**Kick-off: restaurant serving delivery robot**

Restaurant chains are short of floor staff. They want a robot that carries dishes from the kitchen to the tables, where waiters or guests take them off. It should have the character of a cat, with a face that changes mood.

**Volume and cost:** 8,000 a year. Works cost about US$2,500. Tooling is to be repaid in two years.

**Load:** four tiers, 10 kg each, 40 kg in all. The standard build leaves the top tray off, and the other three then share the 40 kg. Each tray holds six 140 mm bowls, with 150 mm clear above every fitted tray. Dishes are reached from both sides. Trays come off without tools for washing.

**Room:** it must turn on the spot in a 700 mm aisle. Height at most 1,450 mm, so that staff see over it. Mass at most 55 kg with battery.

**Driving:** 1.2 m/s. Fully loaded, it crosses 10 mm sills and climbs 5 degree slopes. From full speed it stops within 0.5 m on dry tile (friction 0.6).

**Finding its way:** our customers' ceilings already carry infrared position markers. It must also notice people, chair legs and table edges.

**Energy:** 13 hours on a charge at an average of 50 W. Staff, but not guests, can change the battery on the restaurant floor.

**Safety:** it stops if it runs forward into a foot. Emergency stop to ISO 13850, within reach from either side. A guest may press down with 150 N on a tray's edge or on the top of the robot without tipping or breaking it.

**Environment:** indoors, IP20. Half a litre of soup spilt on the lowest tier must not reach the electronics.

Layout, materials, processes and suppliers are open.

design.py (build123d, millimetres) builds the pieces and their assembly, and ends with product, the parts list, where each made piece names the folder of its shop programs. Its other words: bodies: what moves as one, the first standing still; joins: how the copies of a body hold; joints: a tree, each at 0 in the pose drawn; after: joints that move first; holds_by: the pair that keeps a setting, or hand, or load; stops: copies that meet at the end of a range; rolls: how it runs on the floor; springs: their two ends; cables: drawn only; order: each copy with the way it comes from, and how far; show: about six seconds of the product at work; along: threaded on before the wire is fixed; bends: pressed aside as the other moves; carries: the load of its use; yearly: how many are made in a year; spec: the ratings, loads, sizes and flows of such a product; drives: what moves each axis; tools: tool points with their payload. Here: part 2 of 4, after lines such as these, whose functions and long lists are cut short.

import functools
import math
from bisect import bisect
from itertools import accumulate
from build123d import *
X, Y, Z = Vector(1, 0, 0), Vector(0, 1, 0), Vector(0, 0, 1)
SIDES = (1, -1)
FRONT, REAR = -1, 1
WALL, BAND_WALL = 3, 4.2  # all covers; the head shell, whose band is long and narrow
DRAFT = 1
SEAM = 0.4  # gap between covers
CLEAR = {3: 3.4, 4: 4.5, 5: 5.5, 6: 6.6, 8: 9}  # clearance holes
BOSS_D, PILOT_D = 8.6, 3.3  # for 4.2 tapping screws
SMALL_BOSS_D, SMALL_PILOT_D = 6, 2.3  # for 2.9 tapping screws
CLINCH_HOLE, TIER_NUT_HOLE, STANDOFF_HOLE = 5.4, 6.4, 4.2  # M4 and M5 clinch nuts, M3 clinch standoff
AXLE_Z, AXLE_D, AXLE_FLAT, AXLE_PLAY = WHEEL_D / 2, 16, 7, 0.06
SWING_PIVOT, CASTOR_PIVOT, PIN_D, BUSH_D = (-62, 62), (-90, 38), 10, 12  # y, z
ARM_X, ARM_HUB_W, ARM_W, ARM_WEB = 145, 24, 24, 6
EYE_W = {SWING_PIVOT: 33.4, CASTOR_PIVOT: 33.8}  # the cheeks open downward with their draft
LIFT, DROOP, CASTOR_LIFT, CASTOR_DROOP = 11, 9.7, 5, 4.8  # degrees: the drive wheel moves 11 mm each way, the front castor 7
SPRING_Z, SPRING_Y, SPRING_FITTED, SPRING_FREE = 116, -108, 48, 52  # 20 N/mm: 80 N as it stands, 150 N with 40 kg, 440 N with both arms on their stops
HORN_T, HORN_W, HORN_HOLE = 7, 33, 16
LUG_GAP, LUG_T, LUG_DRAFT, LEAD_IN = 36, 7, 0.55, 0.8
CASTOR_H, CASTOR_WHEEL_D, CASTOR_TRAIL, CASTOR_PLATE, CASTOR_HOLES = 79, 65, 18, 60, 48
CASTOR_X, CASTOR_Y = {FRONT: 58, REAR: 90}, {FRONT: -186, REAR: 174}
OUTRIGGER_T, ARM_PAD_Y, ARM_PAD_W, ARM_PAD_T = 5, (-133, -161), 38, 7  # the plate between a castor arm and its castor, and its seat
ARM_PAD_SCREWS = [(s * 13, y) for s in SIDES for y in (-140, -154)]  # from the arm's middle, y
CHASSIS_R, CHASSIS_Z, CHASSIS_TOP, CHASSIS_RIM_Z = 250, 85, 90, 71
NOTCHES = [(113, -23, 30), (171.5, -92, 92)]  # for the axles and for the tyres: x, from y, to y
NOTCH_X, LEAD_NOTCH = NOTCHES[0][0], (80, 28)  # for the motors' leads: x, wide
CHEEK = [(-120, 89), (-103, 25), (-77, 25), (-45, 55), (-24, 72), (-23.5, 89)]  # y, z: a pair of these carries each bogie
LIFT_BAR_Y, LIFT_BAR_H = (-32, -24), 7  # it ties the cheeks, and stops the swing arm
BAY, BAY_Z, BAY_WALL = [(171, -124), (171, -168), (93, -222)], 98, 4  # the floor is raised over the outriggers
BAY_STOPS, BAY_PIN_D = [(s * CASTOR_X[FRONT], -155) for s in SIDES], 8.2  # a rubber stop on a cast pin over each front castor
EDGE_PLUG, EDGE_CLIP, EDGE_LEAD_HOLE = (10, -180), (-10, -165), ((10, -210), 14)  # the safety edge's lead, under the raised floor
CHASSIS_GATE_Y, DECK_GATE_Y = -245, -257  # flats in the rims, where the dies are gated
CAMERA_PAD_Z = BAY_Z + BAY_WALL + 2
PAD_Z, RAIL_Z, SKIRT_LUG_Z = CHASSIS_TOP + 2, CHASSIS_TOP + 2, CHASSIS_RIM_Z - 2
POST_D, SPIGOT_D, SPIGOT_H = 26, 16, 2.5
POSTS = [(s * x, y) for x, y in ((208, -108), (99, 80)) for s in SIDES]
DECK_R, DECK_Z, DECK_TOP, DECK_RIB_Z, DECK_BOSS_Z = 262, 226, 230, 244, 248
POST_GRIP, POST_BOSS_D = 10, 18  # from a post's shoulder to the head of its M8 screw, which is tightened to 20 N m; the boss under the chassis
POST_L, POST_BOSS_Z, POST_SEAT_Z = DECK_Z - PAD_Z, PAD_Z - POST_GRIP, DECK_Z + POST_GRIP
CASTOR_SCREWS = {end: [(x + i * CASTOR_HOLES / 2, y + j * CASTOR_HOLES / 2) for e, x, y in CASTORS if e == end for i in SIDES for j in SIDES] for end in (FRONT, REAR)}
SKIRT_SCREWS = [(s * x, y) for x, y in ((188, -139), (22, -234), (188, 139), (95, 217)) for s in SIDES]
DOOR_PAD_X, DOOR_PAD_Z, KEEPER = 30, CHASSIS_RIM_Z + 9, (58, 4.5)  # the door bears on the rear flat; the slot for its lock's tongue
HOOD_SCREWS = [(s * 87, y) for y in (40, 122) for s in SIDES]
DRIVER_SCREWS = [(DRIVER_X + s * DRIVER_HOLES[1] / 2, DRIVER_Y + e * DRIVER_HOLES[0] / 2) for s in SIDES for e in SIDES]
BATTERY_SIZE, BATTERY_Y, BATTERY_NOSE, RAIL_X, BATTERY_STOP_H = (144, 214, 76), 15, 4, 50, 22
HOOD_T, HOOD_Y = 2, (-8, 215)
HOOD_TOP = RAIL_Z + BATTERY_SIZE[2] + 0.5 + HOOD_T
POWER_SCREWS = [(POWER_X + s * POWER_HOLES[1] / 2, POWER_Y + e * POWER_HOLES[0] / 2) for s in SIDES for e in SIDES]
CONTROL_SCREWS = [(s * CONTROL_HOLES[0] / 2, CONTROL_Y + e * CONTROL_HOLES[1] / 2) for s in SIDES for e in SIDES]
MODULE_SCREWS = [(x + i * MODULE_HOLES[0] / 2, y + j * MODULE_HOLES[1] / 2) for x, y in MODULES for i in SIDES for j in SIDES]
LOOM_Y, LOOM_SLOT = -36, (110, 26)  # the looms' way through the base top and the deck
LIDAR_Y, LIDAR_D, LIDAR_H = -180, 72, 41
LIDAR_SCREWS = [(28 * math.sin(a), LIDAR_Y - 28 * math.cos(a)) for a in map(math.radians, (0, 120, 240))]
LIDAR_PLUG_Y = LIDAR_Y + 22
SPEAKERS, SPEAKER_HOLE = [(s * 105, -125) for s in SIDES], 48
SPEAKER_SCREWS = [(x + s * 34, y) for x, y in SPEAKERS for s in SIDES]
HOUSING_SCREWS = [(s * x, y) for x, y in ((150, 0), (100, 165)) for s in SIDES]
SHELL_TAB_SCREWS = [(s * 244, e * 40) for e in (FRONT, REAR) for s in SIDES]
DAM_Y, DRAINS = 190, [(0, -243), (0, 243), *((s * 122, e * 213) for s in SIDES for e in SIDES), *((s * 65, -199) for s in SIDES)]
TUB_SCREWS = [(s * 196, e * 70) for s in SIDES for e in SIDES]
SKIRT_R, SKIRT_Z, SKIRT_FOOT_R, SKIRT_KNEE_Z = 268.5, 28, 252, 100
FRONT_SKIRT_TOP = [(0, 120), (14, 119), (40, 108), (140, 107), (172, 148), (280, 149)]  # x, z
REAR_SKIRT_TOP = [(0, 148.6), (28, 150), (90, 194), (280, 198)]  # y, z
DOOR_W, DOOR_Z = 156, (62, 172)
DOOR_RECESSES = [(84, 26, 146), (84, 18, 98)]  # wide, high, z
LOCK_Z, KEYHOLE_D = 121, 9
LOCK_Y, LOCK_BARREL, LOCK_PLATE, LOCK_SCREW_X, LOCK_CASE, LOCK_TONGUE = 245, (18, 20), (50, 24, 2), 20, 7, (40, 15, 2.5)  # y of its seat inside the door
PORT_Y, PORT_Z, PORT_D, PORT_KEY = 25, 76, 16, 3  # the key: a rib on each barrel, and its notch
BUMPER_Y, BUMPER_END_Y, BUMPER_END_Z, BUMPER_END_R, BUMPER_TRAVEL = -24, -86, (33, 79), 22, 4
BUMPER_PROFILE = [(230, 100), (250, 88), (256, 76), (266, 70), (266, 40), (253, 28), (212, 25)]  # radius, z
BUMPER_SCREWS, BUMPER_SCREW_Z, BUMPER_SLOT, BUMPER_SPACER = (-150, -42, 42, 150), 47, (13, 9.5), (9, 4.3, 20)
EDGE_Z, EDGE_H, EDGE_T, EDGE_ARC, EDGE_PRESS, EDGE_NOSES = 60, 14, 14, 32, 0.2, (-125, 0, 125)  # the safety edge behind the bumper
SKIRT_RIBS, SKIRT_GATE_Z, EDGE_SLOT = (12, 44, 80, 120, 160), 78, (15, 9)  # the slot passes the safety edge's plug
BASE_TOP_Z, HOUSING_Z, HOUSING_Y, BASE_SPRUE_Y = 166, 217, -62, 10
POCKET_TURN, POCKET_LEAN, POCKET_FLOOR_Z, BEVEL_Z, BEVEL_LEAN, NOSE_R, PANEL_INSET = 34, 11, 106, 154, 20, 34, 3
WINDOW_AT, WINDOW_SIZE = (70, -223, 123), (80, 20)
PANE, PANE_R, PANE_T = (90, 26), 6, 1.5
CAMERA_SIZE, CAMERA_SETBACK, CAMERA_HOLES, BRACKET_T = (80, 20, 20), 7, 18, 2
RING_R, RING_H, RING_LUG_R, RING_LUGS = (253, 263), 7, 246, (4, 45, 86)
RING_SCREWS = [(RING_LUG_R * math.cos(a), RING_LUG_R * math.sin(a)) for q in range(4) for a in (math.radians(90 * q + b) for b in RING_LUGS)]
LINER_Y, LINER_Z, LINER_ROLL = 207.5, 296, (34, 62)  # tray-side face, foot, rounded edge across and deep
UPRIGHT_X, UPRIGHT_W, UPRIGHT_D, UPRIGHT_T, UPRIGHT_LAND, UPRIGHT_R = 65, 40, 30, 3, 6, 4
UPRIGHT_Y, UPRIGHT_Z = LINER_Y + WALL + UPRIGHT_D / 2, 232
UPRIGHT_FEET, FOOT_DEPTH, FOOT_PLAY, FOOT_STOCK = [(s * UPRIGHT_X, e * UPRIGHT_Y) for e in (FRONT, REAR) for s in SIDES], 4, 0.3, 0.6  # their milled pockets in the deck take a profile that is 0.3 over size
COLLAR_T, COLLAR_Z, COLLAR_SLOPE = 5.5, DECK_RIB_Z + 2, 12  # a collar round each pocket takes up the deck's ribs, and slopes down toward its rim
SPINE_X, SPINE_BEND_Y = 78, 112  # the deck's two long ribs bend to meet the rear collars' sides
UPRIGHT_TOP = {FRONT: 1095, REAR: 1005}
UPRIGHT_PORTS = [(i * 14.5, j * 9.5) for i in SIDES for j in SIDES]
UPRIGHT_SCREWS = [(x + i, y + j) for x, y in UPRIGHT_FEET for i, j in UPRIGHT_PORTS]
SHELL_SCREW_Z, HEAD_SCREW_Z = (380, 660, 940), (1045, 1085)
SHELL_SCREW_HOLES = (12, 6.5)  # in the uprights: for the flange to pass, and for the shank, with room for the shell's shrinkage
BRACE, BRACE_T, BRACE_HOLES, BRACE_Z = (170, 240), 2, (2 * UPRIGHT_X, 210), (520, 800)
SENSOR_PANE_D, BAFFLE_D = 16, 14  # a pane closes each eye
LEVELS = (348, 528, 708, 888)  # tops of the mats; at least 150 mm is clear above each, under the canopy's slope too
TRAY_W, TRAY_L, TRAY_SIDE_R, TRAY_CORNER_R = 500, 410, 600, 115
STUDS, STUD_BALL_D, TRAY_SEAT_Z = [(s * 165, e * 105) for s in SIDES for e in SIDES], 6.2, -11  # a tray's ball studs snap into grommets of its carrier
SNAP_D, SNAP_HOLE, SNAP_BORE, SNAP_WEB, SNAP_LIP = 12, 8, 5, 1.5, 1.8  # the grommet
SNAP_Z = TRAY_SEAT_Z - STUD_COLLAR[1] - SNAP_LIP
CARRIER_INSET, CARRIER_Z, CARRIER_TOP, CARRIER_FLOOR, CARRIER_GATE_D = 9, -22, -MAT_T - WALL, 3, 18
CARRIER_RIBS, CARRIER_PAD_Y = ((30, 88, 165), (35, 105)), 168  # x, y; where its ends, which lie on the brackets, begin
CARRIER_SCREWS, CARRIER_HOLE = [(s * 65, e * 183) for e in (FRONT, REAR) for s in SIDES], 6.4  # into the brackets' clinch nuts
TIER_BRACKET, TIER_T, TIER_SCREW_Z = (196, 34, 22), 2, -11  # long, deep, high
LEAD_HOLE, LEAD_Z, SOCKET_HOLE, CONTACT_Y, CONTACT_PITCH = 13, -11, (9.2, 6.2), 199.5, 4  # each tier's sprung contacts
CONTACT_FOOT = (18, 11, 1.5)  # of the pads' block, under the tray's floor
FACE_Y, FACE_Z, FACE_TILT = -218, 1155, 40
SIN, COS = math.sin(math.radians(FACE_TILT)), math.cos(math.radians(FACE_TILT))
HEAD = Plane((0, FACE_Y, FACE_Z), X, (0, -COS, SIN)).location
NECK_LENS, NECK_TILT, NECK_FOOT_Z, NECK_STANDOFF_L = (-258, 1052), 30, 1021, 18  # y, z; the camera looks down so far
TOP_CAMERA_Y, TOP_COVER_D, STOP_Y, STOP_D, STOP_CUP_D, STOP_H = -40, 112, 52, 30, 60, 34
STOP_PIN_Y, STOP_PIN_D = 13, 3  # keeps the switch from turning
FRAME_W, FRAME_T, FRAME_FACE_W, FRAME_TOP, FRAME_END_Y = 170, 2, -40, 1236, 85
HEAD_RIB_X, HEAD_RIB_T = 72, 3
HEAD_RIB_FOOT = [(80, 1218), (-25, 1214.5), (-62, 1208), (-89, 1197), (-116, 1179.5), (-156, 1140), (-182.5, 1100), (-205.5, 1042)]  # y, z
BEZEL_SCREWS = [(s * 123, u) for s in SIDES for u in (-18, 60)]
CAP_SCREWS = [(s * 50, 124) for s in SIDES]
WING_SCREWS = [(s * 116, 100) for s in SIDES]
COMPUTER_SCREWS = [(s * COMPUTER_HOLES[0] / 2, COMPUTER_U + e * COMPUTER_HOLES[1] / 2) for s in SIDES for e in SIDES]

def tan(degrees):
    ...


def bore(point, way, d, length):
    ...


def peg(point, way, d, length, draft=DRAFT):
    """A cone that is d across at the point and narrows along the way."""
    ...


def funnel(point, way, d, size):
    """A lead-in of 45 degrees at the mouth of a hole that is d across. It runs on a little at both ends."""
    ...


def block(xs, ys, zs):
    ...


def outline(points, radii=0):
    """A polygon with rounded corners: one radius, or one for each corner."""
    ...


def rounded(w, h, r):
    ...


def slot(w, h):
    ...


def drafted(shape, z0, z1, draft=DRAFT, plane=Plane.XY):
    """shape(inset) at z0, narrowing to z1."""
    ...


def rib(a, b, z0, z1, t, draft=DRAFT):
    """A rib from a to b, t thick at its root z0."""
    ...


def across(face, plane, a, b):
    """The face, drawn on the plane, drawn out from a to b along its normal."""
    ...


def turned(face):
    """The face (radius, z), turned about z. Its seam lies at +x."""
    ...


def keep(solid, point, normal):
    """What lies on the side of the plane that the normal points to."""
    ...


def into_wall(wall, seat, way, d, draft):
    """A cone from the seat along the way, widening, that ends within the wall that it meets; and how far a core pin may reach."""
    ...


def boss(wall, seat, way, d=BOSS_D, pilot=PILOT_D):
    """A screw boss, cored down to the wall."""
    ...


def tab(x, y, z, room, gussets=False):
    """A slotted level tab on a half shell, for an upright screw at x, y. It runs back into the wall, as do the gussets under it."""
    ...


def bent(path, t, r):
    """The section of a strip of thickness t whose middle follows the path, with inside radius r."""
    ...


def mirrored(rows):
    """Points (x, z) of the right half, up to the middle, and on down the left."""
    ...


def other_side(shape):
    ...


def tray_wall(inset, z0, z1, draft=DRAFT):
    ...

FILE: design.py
def make_tray_carrier():
    """The open, die-cast lattice under a tray. It is screwed down on two brackets, and so ties the columns together."""
    floor, (xs, ys), (wide, _, thick) = CARRIER_Z + CARRIER_FLOOR, CARRIER_RIBS, CONTACT_FOOT
    side = [(2.4, CARRIER_Z - 2), (1.35, CARRIER_TOP + 2)]
    section = outline([*side, *((-x, z) for x, z in side[::-1])])
    ribs = [across(Location((s * v, 0)) * section, plane, -260, 260) for plane, places in ((Plane.XZ, xs), (Plane.YZ, ys)) for v in places for s in SIDES]
    with BuildPart() as lattice:
        add(tray_wall(CARRIER_INSET, CARRIER_Z, CARRIER_TOP))
        add(tray_wall(CARRIER_INSET + 3.3, CARRIER_TOP + 1, CARRIER_Z - 1, 2).cut(*ribs).solids(), mode=Mode.SUBTRACT)
        add([drafted(lambda i: rounded(2 * xs[1] - 2 * i, TRAY_L / 2 - CARRIER_INSET - 2 - CARRIER_PAD_Y - 2 * i, 0), CARRIER_Z, floor, 2, Plane((0, e * (TRAY_L / 2 - CARRIER_INSET - 2 + CARRIER_PAD_Y) / 2, 0))) for e in SIDES])
        add([drafted(lambda i: rounded(2 * xs[0] - 2 * i, 2 * ys[0] - 2 * i, 0), CARRIER_Z, floor, 2), peg((0, 0, CARRIER_Z + 1), -Z, CARRIER_GATE_D + 1, 2, 3)])  # the die is gated here
        add([peg((x, y, CARRIER_Z), Z, SNAP_D + 8, CARRIER_TOP - CARRIER_Z, 2) for x, y in STUDS])
        add([peg((x, y, z), way, SNAP_D + 2, 12, -2) for x, y in STUDS for z, way in ((SNAP_Z, Z), (SNAP_Z - SNAP_WEB, -Z))], mode=Mode.SUBTRACT)
        add([peg((x, y, SNAP_Z - SNAP_WEB - 1), Z, SNAP_HOLE, 4, -2) for x, y in STUDS], mode=Mode.SUBTRACT)
        add([peg((x, y, CARRIER_Z - 1), Z, CARRIER_HOLE, CARRIER_FLOOR + 2, -2) for x, y in CARRIER_SCREWS], mode=Mode.SUBTRACT)
        add([drafted(lambda i: rounded(wide + 6 - 2 * i, 16, 0), CARRIER_TOP - thick - 0.7, 0, -20, Plane((0, e * (TRAY_L / 2 - CARRIER_INSET), 0))) for e in SIDES], mode=Mode.SUBTRACT)  # for the tray's pads
    return lattice.part


def make_tray_bracket():
    """A steel angle on a column's uprights, drawn for the rear one; z = 0 is the top of the mat."""
    (long, deep, high), t = TIER_BRACKET, TIER_T
    foot, tip = CARRIER_Z - t, LINER_Y - deep
    with BuildPart() as bracket:
        add(across(bent([(tip, foot + t / 2), (LINER_Y - t / 2, foot + t / 2), (LINER_Y - t / 2, foot + high)], t, t), Plane.YZ, -long / 2, long / 2))
        ends = [edge for edge in bracket.edges() if abs(edge.length - t) < 0.01 and (edge.center().Y < tip + 0.01 or edge.center().Z > foot + high - 0.01)]
        fillet(ends, 6)
        add([bore((x, y, foot), Z, TIER_NUT_HOLE, t) for x, y in CARRIER_SCREWS if y > 0], mode=Mode.SUBTRACT)
        add([*(bore((s * UPRIGHT_X, LINER_Y, TIER_SCREW_Z), -Y, CLEAR[5], t) for s in SIDES), across(slot(*SOCKET_HOLE), Plane((0, LINER_Y, LEAD_Z), X, Y), -t, 0)], mode=Mode.SUBTRACT)
    return bracket.part


# ---------------------------------------------------------------- base covers

@functools.cache
def skirt_body(inset):
    r, foot = SKIRT_R - inset, SKIRT_FOOT_R - 1.1 * inset
    knee = Edge.make_spline([(r, SKIRT_KNEE_Z), (foot, SKIRT_Z), (foot - 5, SKIRT_Z - 8)], tangents=[(0, -1), (-0.55, -0.83)])
    corners = [knee @ 1, (0, SKIRT_Z - 8), (0, 210), (r, 210), knee @ 0]
    return turned(Face(Wire([knee, *(Edge.make_line(a, b) for a, b in zip(corners, corners[1:]))])))


@functools.cache
def skirt_wall():
    return keep(skirt_body(0).cut(skirt_body(WALL)), (0, 0, SKIRT_Z), Z)


def port(side):
    """Where the key switch (left) and the charging socket (right) sit in the rear skirt, and the way out."""
    x = side * math.sqrt(SKIRT_R ** 2 - PORT_Y ** 2)
    hit, normal = max(skirt_wall().find_intersection_points(Axis((0, 0, PORT_Z), (x, PORT_Y, 0))), key=lambda h: h[0].X * side)
    return hit, normal


def door_opening(grow):
    plane = Plane((0, 0, sum(DOOR_Z) / 2), -X, Y)
    return drafted(lambda i: rounded(DOOR_W + 2 * grow - 2 * i, DOOR_Z[1] - DOOR_Z[0] + 2 * grow - 2 * i, 8), 272, 225, 0.6, plane)


def make_front_skirt():
    with BuildPart() as skirt:
        add(skirt_wall())
        edge = mirrored(FRONT_SKIRT_TOP[::-1])
        front_view = Plane.XZ.offset(SEAM / 2).location * outline([*edge, (-280, 0), (280, 0)], [0, 18, 18, 40, 12, 0, 12, 40, 18, 18, 0, 0, 0])
        add(Solid.extrude(front_view, Vector(0, -1, -tan(0.6)) * 300), mode=Mode.INTERSECT)
        split(bisect_by=Plane((0, 0, SKIRT_Z + 0.1), z_dir=(0, tan(0.6), 1)))
        add([tab(x, y, SKIRT_LUG_Z - WALL, skirt_body(WALL / 2), True) for x, y in SKIRT_SCREWS if y < 0])
        chassis = across(chassis_outline(-0.3), Plane.XY, 0, CHASSIS_TOP)
        for x in (s * v for v in SKIRT_RIBS for s in SIDES):  # these lead a bump into the chassis
            y = skirt_y(x, CHASSIS_TOP, WALL)
            web = drafted(lambda i: rounded(2 - 2 * i, 15 - 2 * i, 0), y - 6, y + 24, 0.6, Plane((x, 0, CHASSIS_TOP - 8.5), -X, Y))
            add((web & skirt_body(WALL / 2)).cut(chassis))
        for seat in BUMPER_SEATS:  # the bumper's spacers slide through these, and their screws' flanges stop on them
            guide = Plane(seat, X, -Y)
            add(drafted(lambda i: slot(BUMPER_SLOT[0] + 4 - 2 * i, BUMPER_SLOT[1] + 4 - 2 * i), 0, 30, -DRAFT, guide) & skirt_body(WALL / 2))
            add(drafted(lambda i: slot(BUMPER_SLOT[0] - 2 * i, BUMPER_SLOT[1] - 2 * i), -1, 30, -0.6, guide), mode=Mode.SUBTRACT)
        add(peg((0, -SKIRT_R, SKIRT_GATE_Z), Y, 6, 2, -3))  # the sprue's pad, behind the bumper
        add(drafted(lambda i: slot(EDGE_SLOT[0] - 2 * i, EDGE_SLOT[1] - 2 * i), -SKIRT_R, 12 - SKIRT_R, DRAFT, Plane((0, 0, EDGE_Z), -X, Y)), mode=Mode.SUBTRACT)
    return skirt.part


def skirt_y(x, z, inset):
    return min(p.Y for p, n in skirt_body(inset).find_intersection_points(Axis((x, 0, z), Y)))


BUMPER_SEATS = [(x, round(skirt_y(x, BUMPER_SCREW_Z, WALL) + 3 + abs(x) / 20), BUMPER_SCREW_Z) for x in BUMPER_SCREWS]


def port_holes(point, normal):
    """The middles and the sizes of a port's hole and of the notch on top of it."""
    return [(point + normal.cross(Z).cross(normal).normalized() * PORT_D / 2, PORT_KEY), (point, PORT_D + 0.2)]


def make_rear_skirt(drilled=True):
    with BuildPart() as skirt:
        add(skirt_wall())
        add(across(outline([(SEAM / 2, REAR_SKIRT_TOP[0][1]), *REAR_SKIRT_TOP[1:], (280, 0), (SEAM / 2, 0)], [0, 45, 60, 0, 0, 0]), Plane.YZ, -300, 300), mode=Mode.INTERSECT)
        add(door_opening(SEAM), mode=Mode.SUBTRACT)
        add([tab(x, y, SKIRT_LUG_Z - WALL, skirt_body(WALL / 2), True) for x, y in SKIRT_SCREWS if y > 0])
        if drilled:
            add([bore(middle + n * 5, -n, d, 12) for p, n in map(port, SIDES) for middle, d in port_holes(p, n)], mode=Mode.SUBTRACT)
    return skirt.part


LOCK_SEATS, DOOR_GATE = [(s * LOCK_SCREW_X, LOCK_Y, LOCK_Z) for s in SIDES], (0, BATTERY_Y + BATTERY_SIZE[1] + 0.3, DOOR_Z[1] - 7)


def make_battery_door():
    """It hooks behind the skirt at its top, and holds the battery in. A quarter turn of the key drops the lock's tongue into a slot of the chassis."""
    back, (low, high) = DOOR_GATE[1], DOOR_Z
    with BuildPart() as door:
        add(skirt_wall() & drafted(lambda i: rounded(DOOR_W + 0.2 - 2 * i, high - low - 0.4 - 2 * i, 8), 240, 272, 0.6, Plane((0, 0, (low + high) / 2 + 0.4), -X, Y)))
        wall = door.part
        for w, h, z in DOOR_RECESSES:
            patch = lambda grow: drafted(lambda i: rounded(w + 2 * grow - 2 * i, h + 2 * grow - 2 * i, 4 + grow), 272, 250, 3, Plane((0, 0, z), -X, Y))
            add(patch(2.5) & skirt_body(WALL / 2).cut(skirt_body(WALL + 2.5)))
            add(patch(0).cut(skirt_body(2.5)), mode=Mode.SUBTRACT)
        add(peg((0, LOCK_Y, LOCK_Z), Y, LOCK_BARREL[0] + 5.4, 30, -0.6) & skirt_body(WALL / 2))  # the lock's collar and bosses
        add([boss(wall, seat, Y, SMALL_BOSS_D, SMALL_PILOT_D) for seat in LOCK_SEATS])
        add([peg((0, LOCK_Y + LOCK_BARREL[1] + 0.3, LOCK_Z), -Y, LOCK_BARREL[0] + 0.3, 30, -0.6), peg((0, SKIRT_R + 1, LOCK_Z), -Y, KEYHOLE_D, 6)], mode=Mode.SUBTRACT)
        r = SKIRT_R - WALL
        hook = outline([(r + 1, high - 3), (r + 1, high + 0.05), (r - 0.3, high + 0.1), (r - 0.3, high + 6.1), (r - 2.8, high + 6), (r - 2.8, high - 2.9)])
        add(turned(hook) & drafted(lambda i: rounded(60 - 2 * i, 20, 0), 272, 250, DRAFT, Plane((0, 0, high), -X, Y)))
        add([drafted(lambda i: rounded(2 - 2 * i, 66 - 2 * i, 0), 259.8, back, 0.6, Plane((s * 58, 0, RAIL_Z + BATTERY_SIZE[2] / 2), -X, Y)) for s in SIDES])
        add(into_wall(wall, DOOR_GATE, Y, 3.4, 0.6)[0])  # the sprue's post
        add([drafted(lambda i: rounded(2 - 2 * i, 14 - 2 * i, 0), SKIRT_R, -CHASSIS_GATE_Y, 0.6, Plane((s * DOOR_PAD_X, 0, DOOR_PAD_Z - 3), -X, Y)) & skirt_body(WALL / 2) for s in SIDES])
    return door.part


def bumper_body(inset):
    (r0, z0), (r1, z1), (r2, z2), (r3, z3), (r4, z4), (r5, z5), (r6, z6) = BUMPER_PROFILE
    t = inset
    points = [(0, z0 - 1.2 * t), (r0, z0 - 1.2 * t), (r1 - 0.7 * t, z1 - 0.7 * t), (r2 - 0.7 * t, z2 - 0.7 * t), (r3 - t, z3 - 0.6 * t), (r4 - t, z4 + 0.5 * t), (r5 - 0.4 * t, z5 + t), (r6, z6 + t), (0, z6 + t)]
    body = turned(outline(points, [0, 0, 8 - t, 6 + t, 8 - t, 10 - t, 10 - t, 0, 0])).moved(Location((0, BUMPER_Y, 0)))
    low, high = BUMPER_END_Z
    side_view = outline([(BUMPER_END_Y, low), (BUMPER_END_Y, high), (-320, high + 36), (-320, low - 30)], [BUMPER_END_R, BUMPER_END_R, 0, 0])
    return body if inset else body & across(side_view, Plane.YZ, -300, 300)


def make_bumper():
    """The low rim round the front of the skirt. It floats on four spacers, and three noses press the safety edge behind it."""
    with BuildPart() as bumper:
        add(bumper_body(0))
        add(bumper_body(WALL), mode=Mode.SUBTRACT)
        wall, room = bumper.part, bumper_body(WALL / 2).cut(bore((0, 0, 0), Z, 2 * (EDGE_R - EDGE_PRESS), 100))
        add(skirt_body(-0.05).moved(Location((0, -BUMPER_TRAVEL, 0))), mode=Mode.SUBTRACT)
        add([boss(wall, Vector(seat) - Y * BUMPER_SPACER[2], -Y) for seat in BUMPER_SEATS])
        add([drafted(lambda i: rounded(2 - 2 * i, EDGE_H + 2 - 2 * i, 0), -math.sqrt(EDGE_R ** 2 - x * x) - 14, 4 - math.sqrt(EDGE_R ** 2 - x * x), 0.6, Plane((x, 0, EDGE_Z), -X, Y)) & room for x in EDGE_NOSES])
    return bumper.part


EDGE_R = round(EDGE_T - skirt_y(0, EDGE_Z, 0))


def make_safety_edge():
    """A hollow rubber strip with two conductors, stuck to the skirt: the bumper's spring and its switch."""
    with BuildPart() as strip:
        with BuildSketch(Plane.YZ.rotated((0, 0, 180 - EDGE_ARC))):
            with Locations((EDGE_R - EDGE_T, EDGE_Z)):
                RectangleRounded(2 * EDGE_T, EDGE_H, 3)
            with Locations((EDGE_R - EDGE_T / 2, EDGE_Z)):
                RectangleRounded(EDGE_T - 4, EDGE_H - 4, 1.5, mode=Mode.SUBTRACT)
        revolve(axis=Axis.Z, revolution_arc=2 * EDGE_ARC)
        add(skirt_body(0), mode=Mode.SUBTRACT)
    return strip.part


POCKET_WAY = Vector(math.sin(math.radians(POCKET_TURN)), -math.cos(math.radians(POCKET_TURN)), 0)
WINDOW_WAY = (POCKET_WAY + Z * tan(POCKET_LEAN)).normalized()
WINDOW = Plane(WINDOW_AT, Z.cross(POCKET_WAY), WINDOW_WAY)
POCKET_CORNER = Vector(116, -196, POCKET_FLOOR_Z + 2)


def pocket_walls(bevelled):
    """A point and the normal of the window face and of the end facet, or of the bevels along their tops."""
    walls = [(WINDOW.origin, WINDOW_WAY), (POCKET_CORNER, Vector(-0.52, -0.75, 0.41).normalized())]
    ups = [n.cross(Z).cross(n) for p, n in walls]
    return [(p + up * ((BEVEL_Z - p.Z) / up.Z), (n + up.normalized() * tan(BEVEL_LEAN)).normalized()) for (p, n), up in zip(walls, ups)] if bevelled else walls


def camera_pocket(grow, bevelled):
    """The faceted pocket on the left: window face, end facet and floor."""
    pocket = block((-30, 260), (-330, -100), (80, 200))
    for point, normal in (*pocket_walls(bevelled), (POCKET_CORNER + Z * 30 * bevelled, (Z + POCKET_WAY * 0.12).normalized())):
        pocket = keep(pocket, point - normal * grow, normal)
    return pocket.fillet(5 + grow, pocket.edges().sort_by_distance(POCKET_CORNER)[:3])


def nose_blend(grow, bevelled):
    """What is rounded off where the two pockets meet."""
    (point, normal), wedge = pocket_walls(bevelled)[0], block((-90, 90), (-400, -150), (90, 190))
    for s in SIDES:
        wedge = keep(wedge, (s * (point.X - normal.X * grow), *tuple(point - normal * grow)[1:]), (-s * normal.X, -normal.Y, -normal.Z))
    ridge = min(wedge.edges(), key=lambda edge: abs((edge @ 0).X) + abs((edge @ 1).X))
    return block((-22, 22), (-300, -220), (POCKET_FLOOR_Z + 7 + 30 * bevelled, 170)).cut(wedge.fillet(NOSE_R - grow, [ridge]))


def base_top_body(t):
    r = SKIRT_R - WALL - 0.3 - t
    low = turned(outline([(0, 90 - t), (r, 90 - t), (r - 0.6, 151 - 0.3 * t), (r - 8, BASE_TOP_Z - t), (0, BASE_TOP_Z - t)], [0, 0, 0, 5 - t, 0]))
    high = turned(outline([(0, 140), (r - 0.8, 140), (r - 1.4, 199 - 0.3 * t), (r - 15, HOUSING_Z - t), (0, HOUSING_Z - t)]))
    plan = lambda i: outline([(-300, 300), (-300, 12 + t + i), (-226, HOUSING_Y + t + i), (226, HOUSING_Y + t + i), (300, 12 + t + i), (300, 300)], [0, 0, 30, 30, 0, 0])
    body = low.fuse(high & drafted(plan, 150, 220, 8))
    for bevelled in (False, True):
        pocket = camera_pocket(t, bevelled)
        body = body.cut(pocket, other_side(pocket)).cut(nose_blend(t, bevelled))
    return body


def window_plugs():
    shape = lambda i: slot(WINDOW_SIZE[0] * POCKET_WAY.dot(-Y) - 2 * i, WINDOW_SIZE[1] - 2 * i)
    plug = drafted(shape, 190, 420, -0.6, Plane((WINDOW_AT[0], 0, WINDOW_AT[2]), X, -Y))
    plug = keep(plug, WINDOW.origin - WINDOW_WAY * (WALL + 1), WINDOW_WAY)
    return [plug, other_side(plug)]


def make_base_top(opened=True):
    """Grey: the floor of the lidar gap, the faceted fascia and the raised housing behind."""
    with BuildPart() as top:
        add(base_top_body(0))
        floor = top.faces().filter_by(Plane.XY).sort_by_distance((0, LIDAR_Y, BASE_TOP_Z))[0].outer_wire()
        plain = lambda edge: Edge.make_spline([edge @ (k / 8) for k in range(9)]) if edge.geom_type == GeomType.OFFSET else edge
        outer, inner = (Wire([plain(edge) for edge in floor.offset_2d(-inset).edges()]) for inset in (PANEL_INSET, PANEL_INSET + 1))
        add(Solid.extrude(Face(outer, [inner]), -Z * 0.5), mode=Mode.SUBTRACT)  # the seam round the floor's panel
        add(base_top_body(WALL), mode=Mode.SUBTRACT)
        add(across(outline([(-300, 80), (-300, 95), (-190, 95), (-150, 138), (40, 138), (115, 186), (300, 186), (300, 80)]), Plane.YZ, -300, 300), mode=Mode.SUBTRACT)
        add([peg((x, y, DECK_Z), -Z, BOSS_D, DECK_Z - HOUSING_Z + 1, -DRAFT) for x, y in HOUSING_SCREWS])
        add(peg((0, BASE_SPRUE_Y, DECK_Z), -Z, 5, DECK_Z - HOUSING_Z + 1, -DRAFT))  # the sprue's post
        add([peg((x, y, DECK_Z), -Z, PILOT_D, 14, 0.6) for x, y in HOUSING_SCREWS], mode=Mode.SUBTRACT)
        add([peg((x, y, 160 if y < 0 else 212), Z, POST_D + 1, 8, -DRAFT) for x, y in POSTS], mode=Mode.SUBTRACT)
        add(drafted(lambda i: slot(LOOM_SLOT[0] - 2 * i, LOOM_SLOT[1] - 2 * i), HOUSING_Z + 1, HOUSING_Z - 4, DRAFT, Plane((0, LOOM_Y, 0))), mode=Mode.SUBTRACT)
        if opened:
            add(window_plugs(), mode=Mode.SUBTRACT)
    return top.part


def make_camera_window():
    with BuildPart() as window:
        with BuildSketch():
            RectangleRounded(*PANE, PANE_R)
        extrude(amount=PANE_T)
    return window.part


def make_sensor_pane():
    """It passes infrared, and keeps soup and spray from a tray sensor."""
    with BuildPart() as pane:
        with BuildSketch():
            Circle(SENSOR_PANE_D / 2)
        extrude(amount=PANE_T)
    return pane.part


def make_ring_light():
    """A quarter of the milky ring under the body. z = 0 is the deck's underside."""
    inner, outer = RING_R
    with BuildPart() as ring:
        with BuildSketch(Plane.XZ):
            add(outline([(inner, 0), (inner + 0.3, -RING_H), (outer - 0.3, -RING_H), (outer, 0), (outer - 2, 0), (outer - 2.2, 2 - RING_H), (inner + 2.2, 2 - RING_H), (inner + 2, 0)], [0, 1.5, 1.5, 0, 0, 0, 0, 0]))
        revolve(axis=Axis.Z, revolution_arc=89.8)
        for a, (x, y) in zip(RING_LUGS, RING_SCREWS):
            add(drafted(lambda i: rounded(14 - 2 * i, 10 - 2 * i, 2), 0, -2.2, 3, Plane((x, y, 0), (x, y, 0), Z).shift_origin((x * 1.008, y * 1.008, 0))))
            add(peg((x, y, 1), -Z, CLEAR[3], 4, -DRAFT), mode=Mode.SUBTRACT)
    return ring.part


def make_ring_strip():
    with BuildPart() as strip:
        with BuildSketch(Plane.XY.offset(2 - RING_H)):
            Circle(sum(RING_R) / 2 + 2)
            Circle(sum(RING_R) / 2 - 2, mode=Mode.SUBTRACT)
        extrude(amount=1.5)
    return strip.part


# ---------------------------------------------------------------- chassis and frame

def chassis_outline(inset):
    notches = [Location((s * (x + 100), (y0 + y1) / 2)) * rounded(200 + 2 * inset, y1 - y0 + 2 * inset, 5 + inset) for x, y0, y1 in NOTCHES for s in SIDES]
    leads = [Location((s * (LEAD_NOTCH[0] + 30), 0)) * rounded(60 + 2 * inset, LEAD_NOTCH[1] + 2 * inset, 6 + inset) for s in SIDES]
    flats = [Location((0, e * (CHASSIS_GATE_Y + inset - 20))) * rounded(200, 40, 0) for e in SIDES]
    return (Face(Wire.make_circle(CHASSIS_R - inset)) - [*notches, *leads, *flats]).face()


def bracket_place(side):
    """A lower camera's bracket: its origin lies on the pads, under the middle of the camera's back."""
    back = WINDOW.origin - WINDOW_WAY * (CAMERA_SETBACK + CAMERA_SIZE[2])
    way = Vector(side * POCKET_WAY.X, POCKET_WAY.Y)
    return Plane((side * back.X, back.Y, CAMERA_PAD_Z), Z.cross(way), Z).location


CAMERA_RISE = (WINDOW.origin - WINDOW_WAY * (CAMERA_SETBACK + CAMERA_SIZE[2])).Z - CAMERA_PAD_Z
BRACKET_W, BRACKET_HOLES = 29, [(-7, 10), (7, 10)]
BRACKET_SCREWS = [tuple((bracket_place(s) * Location((x, y))).position)[:2] for s in SIDES for x, y in BRACKET_HOLES]

# Tapped holes: x, y, z of the mouth, way in, thread, length of the boss
CHASSIS_TAPS = [*((x, y, CASTOR_H, 1, 6, CHASSIS_TOP - CASTOR_H) for x, y in CASTOR_SCREWS[REAR]), *((x, y, SKIRT_LUG_Z, 1, 4, CHASSIS_TOP - SKIRT_LUG_Z) for x, y in SKIRT_SCREWS),
                *((x, y, CAMERA_PAD_Z, -1, 4, CAMERA_PAD_Z - BAY_Z) for x, y in BRACKET_SCREWS), *((x, y, RAIL_Z, -1, 4, 12) for x, y in HOOD_SCREWS)]
DECK_TAPS = [*((x, y, DECK_BOSS_Z, -1, 4, DECK_BOSS_Z - DECK_Z) for x, y in SHELL_TAB_SCREWS + TUB_SCREWS + DRIVER_SCREWS + POWER_SCREWS), *((x, y, DECK_TOP + 8, -1, 3, 12) for x, y in CONTROL_SCREWS + MODULE_SCREWS),
             *((x, y, DECK_TOP + 4, -1, 3, 8) for x, y in SPEAKER_SCREWS), *((x, y, DECK_Z, 1, 3, 8) for x, y in RING_SCREWS)]


def tapped_bosses(taps, floor, top):
    """Bosses that stand out of a cast floor, above and below, round each tapped hole."""
    ends = [(x, y, d, sorted((z, z + way * length))) for x, y, z, way, d, length in taps]
    return [*(peg((x, y, hi), -Z, 1.5 * d + 2.5, hi - top + 1, -2) for x, y, d, (lo, hi) in ends if hi > top), *(peg((x, y, lo), Z, 1.5 * d + 2.5, floor + 1 - lo, -2) for x, y, d, (lo, hi) in ends if lo < floor)]


def cored_leads(taps):
    """From M4 the holes are cast from both ends, under the tapping drill's size."""
    return [peg((x, y, z + way * length * (k < 0) - way * k * 0.5), Z * way * k, 0.8 * d, length / 2 + 0.5, 1.5) for x, y, z, way, d, length in taps if d > 3 for k in SIDES]


def tapped_holes(taps):
    return [bore((x, y, z), Z * way, d, length) for x, y, z, way, d, length in taps]


def bay_outline(grow):
    face = outline(mirrored(BAY), 6)
    return Face(face.outer_wire().offset_2d(grow)) if grow else face


def bay_pin_z():
    """Where the outrigger meets the pin of its rubber stop, at the end of its lift."""
    (y, z), top = CASTOR_PIVOT, CASTOR_H + OUTRIGGER_T
    return z + (top - z) / math.cos(math.radians(CASTOR_LIFT)) + (y - BAY_STOPS[0][1] + BAY_PIN_D / 2) * tan(CASTOR_LIFT)

def make_chassis(machined=True):
    """Die-cast pan: the cheeks of both bogies and the rear castors' pads below; the raised floor over the outriggers and the battery's rails and stops above."""
    floor, top, inner_cheek = CHASSIS_Z, CHASSIS_TOP, ARM_X - LUG_GAP / 2 - 3
    narrowing = 2 * (top - SWING_PIVOT[1]) * tan(LUG_DRAFT)
    with BuildPart() as pan:
        add(Solid.extrude_taper(Location((0, 0, top)) * chassis_outline(0), Z * (CHASSIS_RIM_Z - top), 0.75))
        add(Solid.extrude_taper(Location((0, 0, CHASSIS_RIM_Z - 1)) * chassis_outline(4.5), Z * (floor - CHASSIS_RIM_Z + 1), 1.5), mode=Mode.SUBTRACT)
        add([rib((x, BAY[0][1] + 2), (x, 205), floor + 1, floor - 24, 5, 1.5) for x in (-40, 40)])
        add([rib((-x, y), (x, y), floor + 1, floor - 22, 5, 1.5) for x, y in ((inner_cheek, -80), (NOTCH_X - 3, -25), (NOTCH_X - 3, 25), (NOTCHES[1][0] - 2, 56))])
        add([rib((-x, y), (x, y), floor + 1, floor - 18, 5, 1.5) for x, y in ((190, -108), (190, 104))])
        pads = CASTOR_SCREWS[REAR]
        add([rib((x, 56), (x, y - 9), floor + 1, floor - 16, 5, 1.5) for x, y in pads[1::2]])
        add([rib(pads[k + i], pads[k + 3 - i], floor + 1, CASTOR_H, 5, 3) for k in (0, 4) for i in (0, 1)])
        add([rib((s * RAIL_X, BATTERY_Y - 4), (s * RAIL_X, 228), top - 1, RAIL_Z, 6, 2) for s in SIDES])
        add([drafted(lambda i: Location((0, 6 * i)) * rounded(7 - 2 * i, 24 - 14 * i, 0), top - 1, RAIL_Z + BATTERY_STOP_H, DRAFT, Plane((s * RAIL_X, BATTERY_Y - 11.9, 0))) for s in SIDES])
        add(tapped_bosses(CHASSIS_TAPS, floor, top))
        add([peg((x, y, PAD_Z), -Z, POST_D - 2, 3, -2) for x, y in POSTS])
        add([peg((x, y, POST_BOSS_Z), Z, POST_BOSS_D, floor + 1 - POST_BOSS_Z, -2) for x, y in POSTS])
        add(Solid.extrude_taper(Location((0, 0, top - 1)) * bay_outline(BAY_WALL), Z * (BAY_Z + BAY_WALL - top + 1), 2))
        add(Solid.extrude_taper(Location((0, 0, floor - 1)) * bay_outline(0), Z * (BAY_Z - floor + 1), 3), mode=Mode.SUBTRACT)
        add([peg((x, y, BAY_Z + 1), -Z, BAY_PIN_D, BAY_Z + 1 - bay_pin_z()) for x, y in BAY_STOPS])
        for x in (s * ARM_X for s in SIDES):
            middle, span = Plane((x, (BAY[0][1] + NOTCHES[0][1]) / 2, 0)), NOTCHES[0][1] - BAY[0][1] + 4
            add(across(outline(CHEEK), Plane.YZ, x - 30, x + 30) & drafted(lambda i: rounded(LUG_GAP + 2 * LUG_T + narrowing - 2 * i, span, 0), top, 20, LUG_DRAFT, middle))
            add(rib(*((x + e * (LUG_GAP / 2 + LUG_T), sum(LIFT_BAR_Y) / 2) for e in SIDES), top - 1, top + LIFT_BAR_H, LIFT_BAR_Y[1] - LIFT_BAR_Y[0], 2))
            add(drafted(lambda i: rounded(LUG_GAP - narrowing - 2 * i, span, 0), top, 20, -LUG_DRAFT, middle), mode=Mode.SUBTRACT)
            add(drafted(lambda i: rounded(LUG_GAP - 2 * i, span, 0), CHEEK[1][1] + 2.5, 20, -30, middle), mode=Mode.SUBTRACT)  # a lead-in for the arms
        add(drafted(lambda i: slot(KEEPER[0] - 2 * i, KEEPER[1] - 2 * i), floor - 1, top + 1, -3, Plane((0, LOCK_Y - LOCK_CASE + 0.1 - KEEPER[1] / 2, 0))), mode=Mode.SUBTRACT)
        add(peg((*EDGE_LEAD_HOLE[0], BAY_Z - 1), Z, EDGE_LEAD_HOLE[1], BAY_WALL + 2, -5), mode=Mode.SUBTRACT)
        add([peg((x, y, PAD_Z + 1), -Z, SPIGOT_D + 0.4, SPIGOT_H + 1.3) for x, y in POSTS], mode=Mode.SUBTRACT)
        add([peg((x, y, PAD_Z), -Z, CLEAR[8] + 0.7, POST_GRIP + 1, 2) for x, y in POSTS], mode=Mode.SUBTRACT)
        add(cored_leads(CHASSIS_TAPS), mode=Mode.SUBTRACT)
        if machined:
            add(tapped_holes(CHASSIS_TAPS), mode=Mode.SUBTRACT)
            add([bore((s * (ARM_X - 27), *pivot), X * s, PIN_D, 54) for s in SIDES for pivot in EYE_W], mode=Mode.SUBTRACT)
            add([funnel((s * cheek_x(z), y, z), X * -s, PIN_D, LEAD_IN) for s in SIDES for y, z in EYE_W], mode=Mode.SUBTRACT)
    return pan.part


def cheek_x(z):
    """The outer face of the outer cheek."""
    return ARM_X + LUG_GAP / 2 + LUG_T + (z - SWING_PIVOT[1]) * tan(LUG_DRAFT)


def deck_outline(inset):
    return (Face(Wire.make_circle(DECK_R - inset)) - Location((0, DECK_GATE_Y + inset - 20)) * rounded(200, 40, 0)).face()


def make_deck(machined=True):
    """Die-cast floor of the body: it stands on the posts and carries both columns."""
    with BuildPart() as deck:
        add(Solid.extrude_taper(Location((0, 0, DECK_Z)) * deck_outline(0), Z * (DECK_RIB_Z - DECK_Z), 0.75))
        add(Solid.extrude_taper(Location((0, 0, DECK_RIB_Z + 1)) * deck_outline(3.6), Z * (DECK_TOP - DECK_RIB_Z - 1), 2), mode=Mode.SUBTRACT)
        lines = [((s * 43, 10 - UPRIGHT_Y), (s * 43, -62)) for s in SIDES] + [((s * SPINE_X, SPINE_BEND_Y + 1), (s * SPINE_X, -86)) for s in SIDES]
        lines += [((-243, -88), (243, -88)), ((-234, SPINE_BEND_Y), (234, SPINE_BEND_Y)), ((-183, 184), (183, 184))]
        dam = rib((-177, -DAM_Y), (177, -DAM_Y), DECK_TOP - 1, DECK_RIB_Z - 3, 5, 1.5)  # what runs down a column stays behind the outer ribs, and drains
        lines += [((s * 84, -212), (s * 196, -118)) for s in SIDES] + [((s * 208, -92), (s * 208, 143)) for s in SIDES]
        lines += [((s * SPINE_X, SPINE_BEND_Y - 1), (s * (UPRIGHT_X + UPRIGHT_W / 2 + 2), UPRIGHT_Y - 10)) for s in SIDES]
        add([dam, *(rib(a, b, DECK_TOP - 1, DECK_RIB_Z + 2 - k % 3, 5, 1.5) for k, (a, b) in enumerate(lines))])
        foot, rim = lambda grow: lambda i: rounded(UPRIGHT_W + 2 * (grow - i), UPRIGHT_D + 2 * (grow - i), UPRIGHT_R + grow - i), UPRIGHT_Z + FOOT_DEPTH
        slope = across(outline([(0, COLLAR_Z), (COLLAR_SLOPE, rim), (UPRIGHT_D, rim), (UPRIGHT_D, COLLAR_Z)]), Plane.YZ, -UPRIGHT_W, UPRIGHT_W)
        collar = drafted(foot(COLLAR_T), DECK_TOP - 1, COLLAR_Z, 2).cut(slope)
        add([collar.moved(Location((x, y), 180 * (y < 0))) for x, y in UPRIGHT_FEET])
        add([drafted(foot(FOOT_PLAY + LEAD_IN), rim, COLLAR_Z + 1, -3, Plane((x, y, 0))) for x, y in UPRIGHT_FEET], mode=Mode.SUBTRACT)
        add([drafted(foot(FOOT_PLAY - FOOT_STOCK), rim, UPRIGHT_Z + FOOT_STOCK, 2, Plane((x, y, 0))) for x, y in UPRIGHT_FEET], mode=Mode.SUBTRACT)
        add([drafted(foot(FOOT_PLAY + LEAD_IN), rim, rim - 1.8, 45, Plane((x, y, 0))) for x, y in UPRIGHT_FEET], mode=Mode.SUBTRACT)
        add(peg((0, LIDAR_PLUG_Y, DECK_TOP + 8), -Z, 21, 9, -3))
        add([peg((x, y, POST_SEAT_Z), -Z, POST_D, POST_SEAT_Z + 1 - DECK_TOP, -2) for x, y in POSTS])
        add(tapped_bosses(DECK_TAPS, DECK_Z, DECK_TOP))
        add([peg((x, y, DECK_Z - 1), Z, SPIGOT_D + 0.4, SPIGOT_H + 1.3) for x, y in POSTS], mode=Mode.SUBTRACT)
        cored = [(POSTS, CLEAR[8]), (UPRIGHT_SCREWS, CLEAR[5]), (HOUSING_SCREWS, CLEAR[4]), (LIDAR_SCREWS, CLEAR[3]), (SPEAKERS, SPEAKER_HOLE), ([(0, LIDAR_PLUG_Y)], 16), (DRAINS, 7)]
        add([peg((x, y, DECK_Z - 1), Z, d, 14, -1.5) for places, d in cored for x, y in places], mode=Mode.SUBTRACT)
        add(drafted(lambda i: slot(LOOM_SLOT[0] - 2 * i, LOOM_SLOT[1] - 2 * i), DECK_TOP + 1, DECK_Z - 1, 2, Plane((0, LOOM_Y, 0))), mode=Mode.SUBTRACT)
        add(cored_leads(DECK_TAPS), mode=Mode.SUBTRACT)
        if machined:
            add(tapped_holes(DECK_TAPS), mode=Mode.SUBTRACT)
            add([across(foot(FOOT_PLAY)(0), Plane((x, y, 0)), UPRIGHT_Z, rim) for x, y in UPRIGHT_FEET], mode=Mode.SUBTRACT)
    return deck.part


POST_THREAD, POST_DRILL = 19, 25


def make_post():
    """z = 0 is the lower shoulder."""
    r, s, c = POST_D / 2, SPIGOT_D / 2, 0.5
    end = [(0, POST_DRILL + 2), (3.4, POST_DRILL), (3.4, POST_THREAD), (4, POST_THREAD), (4, 0), (s - c, 0), (s, c), (s, SPIGOT_H), (r - c, SPIGOT_H), (r, SPIGOT_H + c)]
    with BuildPart() as post:
        with BuildSketch(Plane.XZ):
            Polygon(*((x, z - SPIGOT_H) for x, z in end), *((x, POST_L + SPIGOT_H - z) for x, z in end[::-1]), align=None)
        revolve(axis=Axis.Z)
    return post.part


def upright_section():
    """Aluminium profile: a screw port in each corner, and a thick land for tapped holes on both broad sides. -y is toward the trays."""
    with BuildSketch() as profile:
        RectangleRounded(UPRIGHT_W, UPRIGHT_D, UPRIGHT_R)
        with BuildSketch(mode=Mode.SUBTRACT) as room:
            Rectangle(UPRIGHT_W - 2 * UPRIGHT_T, UPRIGHT_D - 2 * UPRIGHT_T)
            with Locations(*((x * 1.1, y * 1.15) for x, y in UPRIGHT_PORTS)):
                RectangleRounded(12, 12, 4, mode=Mode.SUBTRACT)
            with GridLocations(1, UPRIGHT_D, 1, 2):
                RectangleRounded(14, 2 * UPRIGHT_LAND, 1.5, mode=Mode.SUBTRACT)
        with Locations(*UPRIGHT_PORTS):
            Circle(2.1, mode=Mode.SUBTRACT)
    return profile.sketch.face()


UPRIGHT_THREAD = 16


def upright_taps(end):
    return [z - UPRIGHT_Z for z in (*(level + TIER_SCREW_Z for level in LEVELS), *HEAD_SCREW_Z[:2 * (end == FRONT)])]


BRACE_TAPS = [z + e * BRACE_HOLES[1] / 2 - UPRIGHT_Z for z in BRACE_Z for e in SIDES]


def make_upright(end):
    with BuildPart() as upright:
        extrude(upright_section(), UPRIGHT_TOP[end] - UPRIGHT_Z)
        add([bore((x, y, 0), Z, 5, UPRIGHT_THREAD) for x, y in UPRIGHT_PORTS], mode=Mode.SUBTRACT)
        add([bore((0, -UPRIGHT_D / 2, z), Y, 5, 8) for z in upright_taps(end)], mode=Mode.SUBTRACT)
        add([bore((0, UPRIGHT_D / 2, z), -Y, 5, 8) for z in BRACE_TAPS], mode=Mode.SUBTRACT)
        for z in SHELL_SCREW_Z:  # the shell's screw passes the near wall and bears on the far one
            add([bore((0, e * UPRIGHT_D / 2, z - UPRIGHT_Z), Y * -e, d, 8) for e, d in zip((-1, 1), SHELL_SCREW_HOLES)], mode=Mode.SUBTRACT)
    return upright.part


def make_front_upright():
    return make_upright(FRONT)


def make_rear_upright():
    return make_upright(REAR)


def make_column_brace():
    """A shear plate across both uprights of a column; the loom is tied through its slots."""
    with BuildPart() as brace:
        with BuildSketch():
            RectangleRounded(*BRACE, 6)
            with GridLocations(*BRACE_HOLES, 2, 2):
                Circle(CLEAR[5] / 2, mode=Mode.SUBTRACT)
            with GridLocations(24, 150, 2, 2):
                SlotOverall(12, 4, rotation=90, mode=Mode.SUBTRACT)
        extrude(amount=BRACE_T)
    return brace.part


def on_face(u, w):
    """A point of the head's plane in the side view."""
    return FACE_Y + u * SIN - w * COS, FACE_Z + u * COS + w * SIN


FRAME_Y = -LINER_Y - WALL
TOP_CAMERA_SCREWS = [(s * 20, TOP_CAMERA_Y) for s in SIDES]
NECK_BRACKET_SCREWS = [(s * CAMERA_HOLES / 2, NECK_FOOT_Z + 5) for s in SIDES]
FRAME_GROMMET, GROMMET_HOLE = (42, -6), 20  # x, u: for the stop button's lead
NECK_WAY = Vector(0, -math.cos(math.radians(NECK_TILT)), -math.sin(math.radians(NECK_TILT)))
NECK_BACK = Vector(0, *NECK_LENS) - NECK_WAY * CAMERA_SIZE[2]


def frame_line(depth, foot, end):
    """The head frame in the side view, so deep under its outer face."""
    y, w, z = FRAME_Y + depth, FRAME_FACE_W - depth, FRAME_TOP - depth
    return [(y, foot), on_face((y - FACE_Y + w * COS) / SIN, w), on_face((z - FACE_Z - w * SIN) / COS, w), (end, z)]


def make_head_rib():
    """Two of these stand on edge under the head frame and carry the canopy. It lies as in the side view."""
    with BuildPart() as plate:
        with BuildSketch():
            add(outline([*frame_line(FRAME_T, HEAD_RIB_FOOT[-1][1], HEAD_RIB_FOOT[0][0]), *HEAD_RIB_FOOT][::-1], [0, 60, 60, 60, 60, 60, 60, 4, 0, 4, 4, 0]))
        extrude(amount=HEAD_RIB_T, dir=Z)
    return plate.part


def make_head_frame():
    """One bent sheet: up the front uprights, behind the display, and back under the crown."""
    t, path = FRAME_T, frame_line(FRAME_T / 2, 1020, FRAME_END_Y)
    slope = Plane(HEAD).offset(FRAME_FACE_W)
    with BuildPart() as frame:
        add(across(bent(path, t, t), Plane.YZ, -FRAME_W / 2, FRAME_W / 2))
        with BuildSketch(slope):
            with Locations((0, 42)):
                RectangleRounded(264, 138, 8)
        extrude(amount=-t)
        with BuildSketch(slope):
            for places, d in ((BEZEL_SCREWS + CAP_SCREWS, CLEAR[4]), (WING_SCREWS, CLINCH_HOLE), (COMPUTER_SCREWS, STANDOFF_HOLE), ([FRAME_GROMMET], GROMMET_HOLE)):
                with Locations(*places):
                    Circle(d / 2)
        extrude(amount=-t, mode=Mode.SUBTRACT)
        add([bore((s * UPRIGHT_X, FRAME_Y, z), Y, CLEAR[5], t) for s in SIDES for z in HEAD_SCREW_Z], mode=Mode.SUBTRACT)
        add([bore((x, FRAME_Y, z), Y, STANDOFF_HOLE, t) for x, z in NECK_BRACKET_SCREWS], mode=Mode.SUBTRACT)
        add([bore((x, y, FRAME_TOP), -Z, d, t) for x, y, d in ((0, STOP_Y, 16.2), (0, STOP_Y + STOP_PIN_Y, STOP_PIN_D + 0.2), *((*p, CLEAR[3]) for p in TOP_CAMERA_SCREWS))], mode=Mode.SUBTRACT)
    return frame.part


def make_neck_bracket():
    """It stands off the head frame and tilts the neck's camera down."""
    t, y = BRACKET_T, FRAME_Y + FRAME_T - NECK_STANDOFF_L - BRACKET_T / 2
    up, middle = Vector(NECK_WAY.Z, -NECK_WAY.Y), Vector(*tuple(NECK_BACK - NECK_WAY * t / 2)[1:])
    with BuildPart() as bracket:
        add(across(bent([(y, NECK_FOOT_Z), middle + up * ((y - middle.X) / up.X), middle + up * 9], t, t), Plane.YZ, -BRACKET_W / 2, BRACKET_W / 2))
        add([bore((x, y - t, z), Y, CLEAR[3], 2 * t) for x, z in NECK_BRACKET_SCREWS], mode=Mode.SUBTRACT)
        add([bore(NECK_BACK + X * s * CAMERA_HOLES / 2, -NECK_WAY, CLEAR[3], t) for s in SIDES], mode=Mode.SUBTRACT)
    return bracket.part


def make_battery_hood():
    """A hat over the battery: its tunnel, and the seat of its socket."""
    t, x, top = HOOD_T, BATTERY_SIZE[0] / 2 + 0.5 + HOOD_T / 2, HOOD_TOP - HOOD_T / 2
    foot = RAIL_Z + t / 2
    with BuildPart() as hood:
        add(across(bent([(-95, foot), (-x, foot), (-x, top), (x, top), (x, foot), (95, foot)], t, t), Plane.XZ, -HOOD_Y[0], -HOOD_Y[1]))
        add([block((s * (x + 6), s * 100), ys, (RAIL_Z - 1, RAIL_Z + 3)) for s in SIDES for ys in ((HOOD_Y[0], 24), (58, 102))], mode=Mode.SUBTRACT)  # clear of the motors' leads and the rear posts
        add([bore((x, y, RAIL_Z), Z, CLEAR[4], t) for x, y in HOOD_SCREWS], mode=Mode.SUBTRACT)
        add([bore((x, y, HOOD_TOP), -Z, CLEAR[3], t) for x, y in SOCKET_SCREWS], mode=Mode.SUBTRACT)
    return hood.part


SOCKET_SCREWS = [(s * 22, 4) for s in SIDES]


def make_camera_bracket():
    """Its leg leans back with the fascia; -y is the way the camera looks."""
    t, lean = BRACKET_T, math.radians(POCKET_LEAN)
    up, back = Vector(math.sin(lean), math.cos(lean)), Vector(math.cos(lean), -math.sin(lean))
    middle = Vector(0, CAMERA_RISE) + back * t / 2
    with BuildPart() as bracket:
        add(across(bent([(18, t / 2), middle - up * ((middle.Y - t / 2) / up.Y), middle + up * 9], t, t), Plane.YZ, -BRACKET_W / 2, BRACKET_W / 2))
        add([bore((x, y, 0), Z, CLEAR[4], t) for x, y in BRACKET_HOLES], mode=Mode.SUBTRACT)
        add([bore((s * CAMERA_HOLES / 2, 0, CAMERA_RISE), (0, back.X, back.Y), CLEAR[3], t) for s in SIDES], mode=Mode.SUBTRACT)
    return bracket.part


# ---------------------------------------------------------------- suspension

# Both arms are drawn about their pivots, with x toward their wheels and y up; each is the same left and right
ARM_AXLE = (-SWING_PIVOT[0], AXLE_Z - SWING_PIVOT[1])
SWING_HORN = (SPRING_Y + SPRING_FITTED + HORN_T / 2 - SWING_PIVOT[0], SPRING_Z - SWING_PIVOT[1])
CASTOR_HORN = (CASTOR_PIVOT[0] - SPRING_Y + HORN_T / 2, SPRING_Z - CASTOR_PIVOT[1])
ARM_HUB_D, ARM_EYE_D, AXLE_PILOT_D, HORN_RISE = 28, 23, 13.5, 17
ARM_PAD, ARM_PAD_TOP, ARM_PAD_STOCK = [CASTOR_PIVOT[0] - y for y in ARM_PAD_Y], CASTOR_H - CASTOR_PIVOT[1], 0.6
ARM_PAD_TAPS = [(CASTOR_PIVOT[0] - y, ARM_PAD_TOP, x) for x, y in ARM_PAD_SCREWS]


def axle_hole():
    """The D that the axle's flat fits; the flat looks down, toward the set screw."""
    return (Face(Wire.make_circle((AXLE_D + AXLE_PLAY) / 2)) - Location((0, -AXLE_FLAT - AXLE_PLAY / 2 - 10)) * rounded(20, 20, 0)).face()


def arm_casting(rim, pockets, horn, eye_w):
    """What both arms share: a web with its flanges, the eye with its cored bore and lead-ins, and the horn that seats the spring."""
    with BuildPart() as arm:
        for s in SIDES:
            add(Solid.extrude_taper(rim, Z * s * ARM_W / 2, 1.5))
            add([Solid.extrude_taper(Location((0, 0, s * ARM_W / 2)) * pocket, Z * -s * (ARM_W - ARM_WEB) / 2, 2) for pocket in pockets], mode=Mode.SUBTRACT)
            add(peg((0, 0, 0), Z * s, ARM_EYE_D, eye_w / 2, 1.5))
            add(drafted(lambda i: rounded(HORN_T - 2 * i, 2 * HORN_RISE + 10 - 3 * i, 0), 0, s * HORN_W / 2, LUG_DRAFT, Plane((horn[0], horn[1] - 5, 0))))
        add([peg((0, 0, s * 20), Z * -s, BUSH_D - 1, 20, 1.5) for s in SIDES], mode=Mode.SUBTRACT)
        add([peg((0, 0, s * (eye_w / 2 + 0.5)), Z * -s, BUSH_D + 2 * LEAD_IN + 1, 2.4, 45) for s in SIDES], mode=Mode.SUBTRACT)
    return arm.part


def make_swing_arm(machined=True):
    """The drive wheel trails on it. Its back meets the chassis's bar at the end of its lift; its neck is deep, for the wheel stands out to one side and twists it."""
    (ax, ay), (hx, hy), (y, z) = ARM_AXLE, SWING_HORN, SWING_PIVOT
    land = [Vector(v - y, CHASSIS_TOP - z).rotate(Axis.Z, -LIFT) for v in (LIFT_BAR_Y[1] + 8, LIFT_BAR_Y[0] - 2)]
    rim = outline([(0, -10), (ax - 13, ay - 21), (ax - 4, ay - 12), *land, (hx + 9, hy - 19), (hx, hy - 19), (-9, 3)])
    pocket = outline([(0, -5), (ax - 15, ay - 16), (ax - 7.5, ay - 10), (ax - 13, ay - 5), (32, 17.5), (hx + 7, hy - 23), (hx + 3, hy - 23), (-4, 3)], [0, 6, 3, 4, 10, 2, 2, 0])
    with BuildPart() as arm:
        add(arm_casting(rim, [pocket], SWING_HORN, EYE_W[SWING_PIVOT]))
        add([peg((ax, ay, 0), Z * s, ARM_HUB_D, ARM_HUB_W / 2, 1.5) for s in SIDES])
        add([peg((ax, ay, s * 20), Z * -s, AXLE_PILOT_D - 0.5, 20, 1.5) for s in SIDES], mode=Mode.SUBTRACT)
        add([peg((ax, ay, s * (ARM_HUB_W / 2 + 0.5)), Z * -s, AXLE_D + 2 * LEAD_IN + 1, 3.4, 45) for s in SIDES], mode=Mode.SUBTRACT)  # cast lead-ins
        if machined:
            add([bore((0, 0, -20), Z, BUSH_D, 40), across(axle_hole(), Plane((ax, ay, 0)), -20, 20)], mode=Mode.SUBTRACT)
            add([bore((hx - 5, hy, 0), X, HORN_HOLE, 10), bore((ax, ay, 0), -Y, 6, 16)], mode=Mode.SUBTRACT)
    return arm.part


def make_castor_arm(machined=True):
    """It leads, with the outrigger on its pad; its horn holds the guide rod. A rib between its two pockets leads the outrigger's twist into the eye."""
    (hx, hy), (p0, p1), under = CASTOR_HORN, ARM_PAD, ARM_PAD_TOP - ARM_PAD_T
    rim = outline([(5, -9), (p1 - 1, under - 9), (p1 - 1, under + 5), (hx + 3, under + 5), (hx + 3, hy - 19), (hx - 8, hy - 19), (-9, 3)], [0, 5, 0, 6, 0, 3, 0])
    pockets = [outline([(4, -3), (p1 - 4.5, under - 5), (p1 - 4.5, under), (p0 + 3, under), (4, 2)], [0, 2, 2, 4, 0]),
               outline([(2, 6.5), (p0, under), (hx - 1, under), (hx - 1, hy - 23), (hx - 5, hy - 23), (-2, 6.5)], [0, 2, 2, 1.5, 1.5, 0])]
    with BuildPart() as arm:
        add(arm_casting(rim, pockets, CASTOR_HORN, EYE_W[CASTOR_PIVOT]))
        middle = Plane(((p0 + p1) / 2, (under + ARM_PAD_TOP + ARM_PAD_STOCK) / 2, 0))
        add([drafted(lambda i: rounded(p1 - p0 - 2 * i, ARM_PAD_T + ARM_PAD_STOCK - 2 * i, 0), 0, s * ARM_PAD_W / 2, DRAFT, middle) for s in SIDES])
        if machined:
            add([bore((0, 0, -20), Z, BUSH_D, 40), bore((hx - 5, hy, 0), X, 8, 10)], mode=Mode.SUBTRACT)
            add(block((p0 - 2, p1 + 2), (ARM_PAD_TOP, ARM_PAD_TOP + 2), (-ARM_PAD_W, ARM_PAD_W)), mode=Mode.SUBTRACT)
            add([bore(mouth, -Y, 5, ARM_PAD_T + 0.2) for mouth in ARM_PAD_TAPS], mode=Mode.SUBTRACT)
    return arm.part


def make_outrigger(machined=True):
    """It carries a front castor on its arm. Drawn for the left side; the right one is turned over."""
    a, x, y = CASTOR_PLATE / 2 + 2, CASTOR_X[FRONT], CASTOR_Y[FRONT]
    edge, (back, front) = ARM_X + ARM_PAD_W / 2 + 3, ARM_PAD_Y
    with BuildPart() as plate:
        with BuildSketch():
            add(outline([(edge, back + 1), (x, back + 1), (x - a, y + a), (x - a, y - a), (x + a, y - a), (edge, front - 2)], 6))
        extrude(amount=OUTRIGGER_T)
        if machined:
            add([bore((x, y, 0), Z, 6, OUTRIGGER_T) for x, y in CASTOR_SCREWS[FRONT][:4]], mode=Mode.SUBTRACT)
            add([bore((ARM_X + i, j, 0), Z, CLEAR[5], OUTRIGGER_T) for i, j in ARM_PAD_SCREWS], mode=Mode.SUBTRACT)
    return plate.part


PIN_GRIP, PIN_HEAD, PIN_GROOVE = LUG_GAP + 2 * LUG_T + 0.5, (15, 3), (8, 1.05)
PIN_L = PIN_GRIP + PIN_GROOVE[1] + 2.5
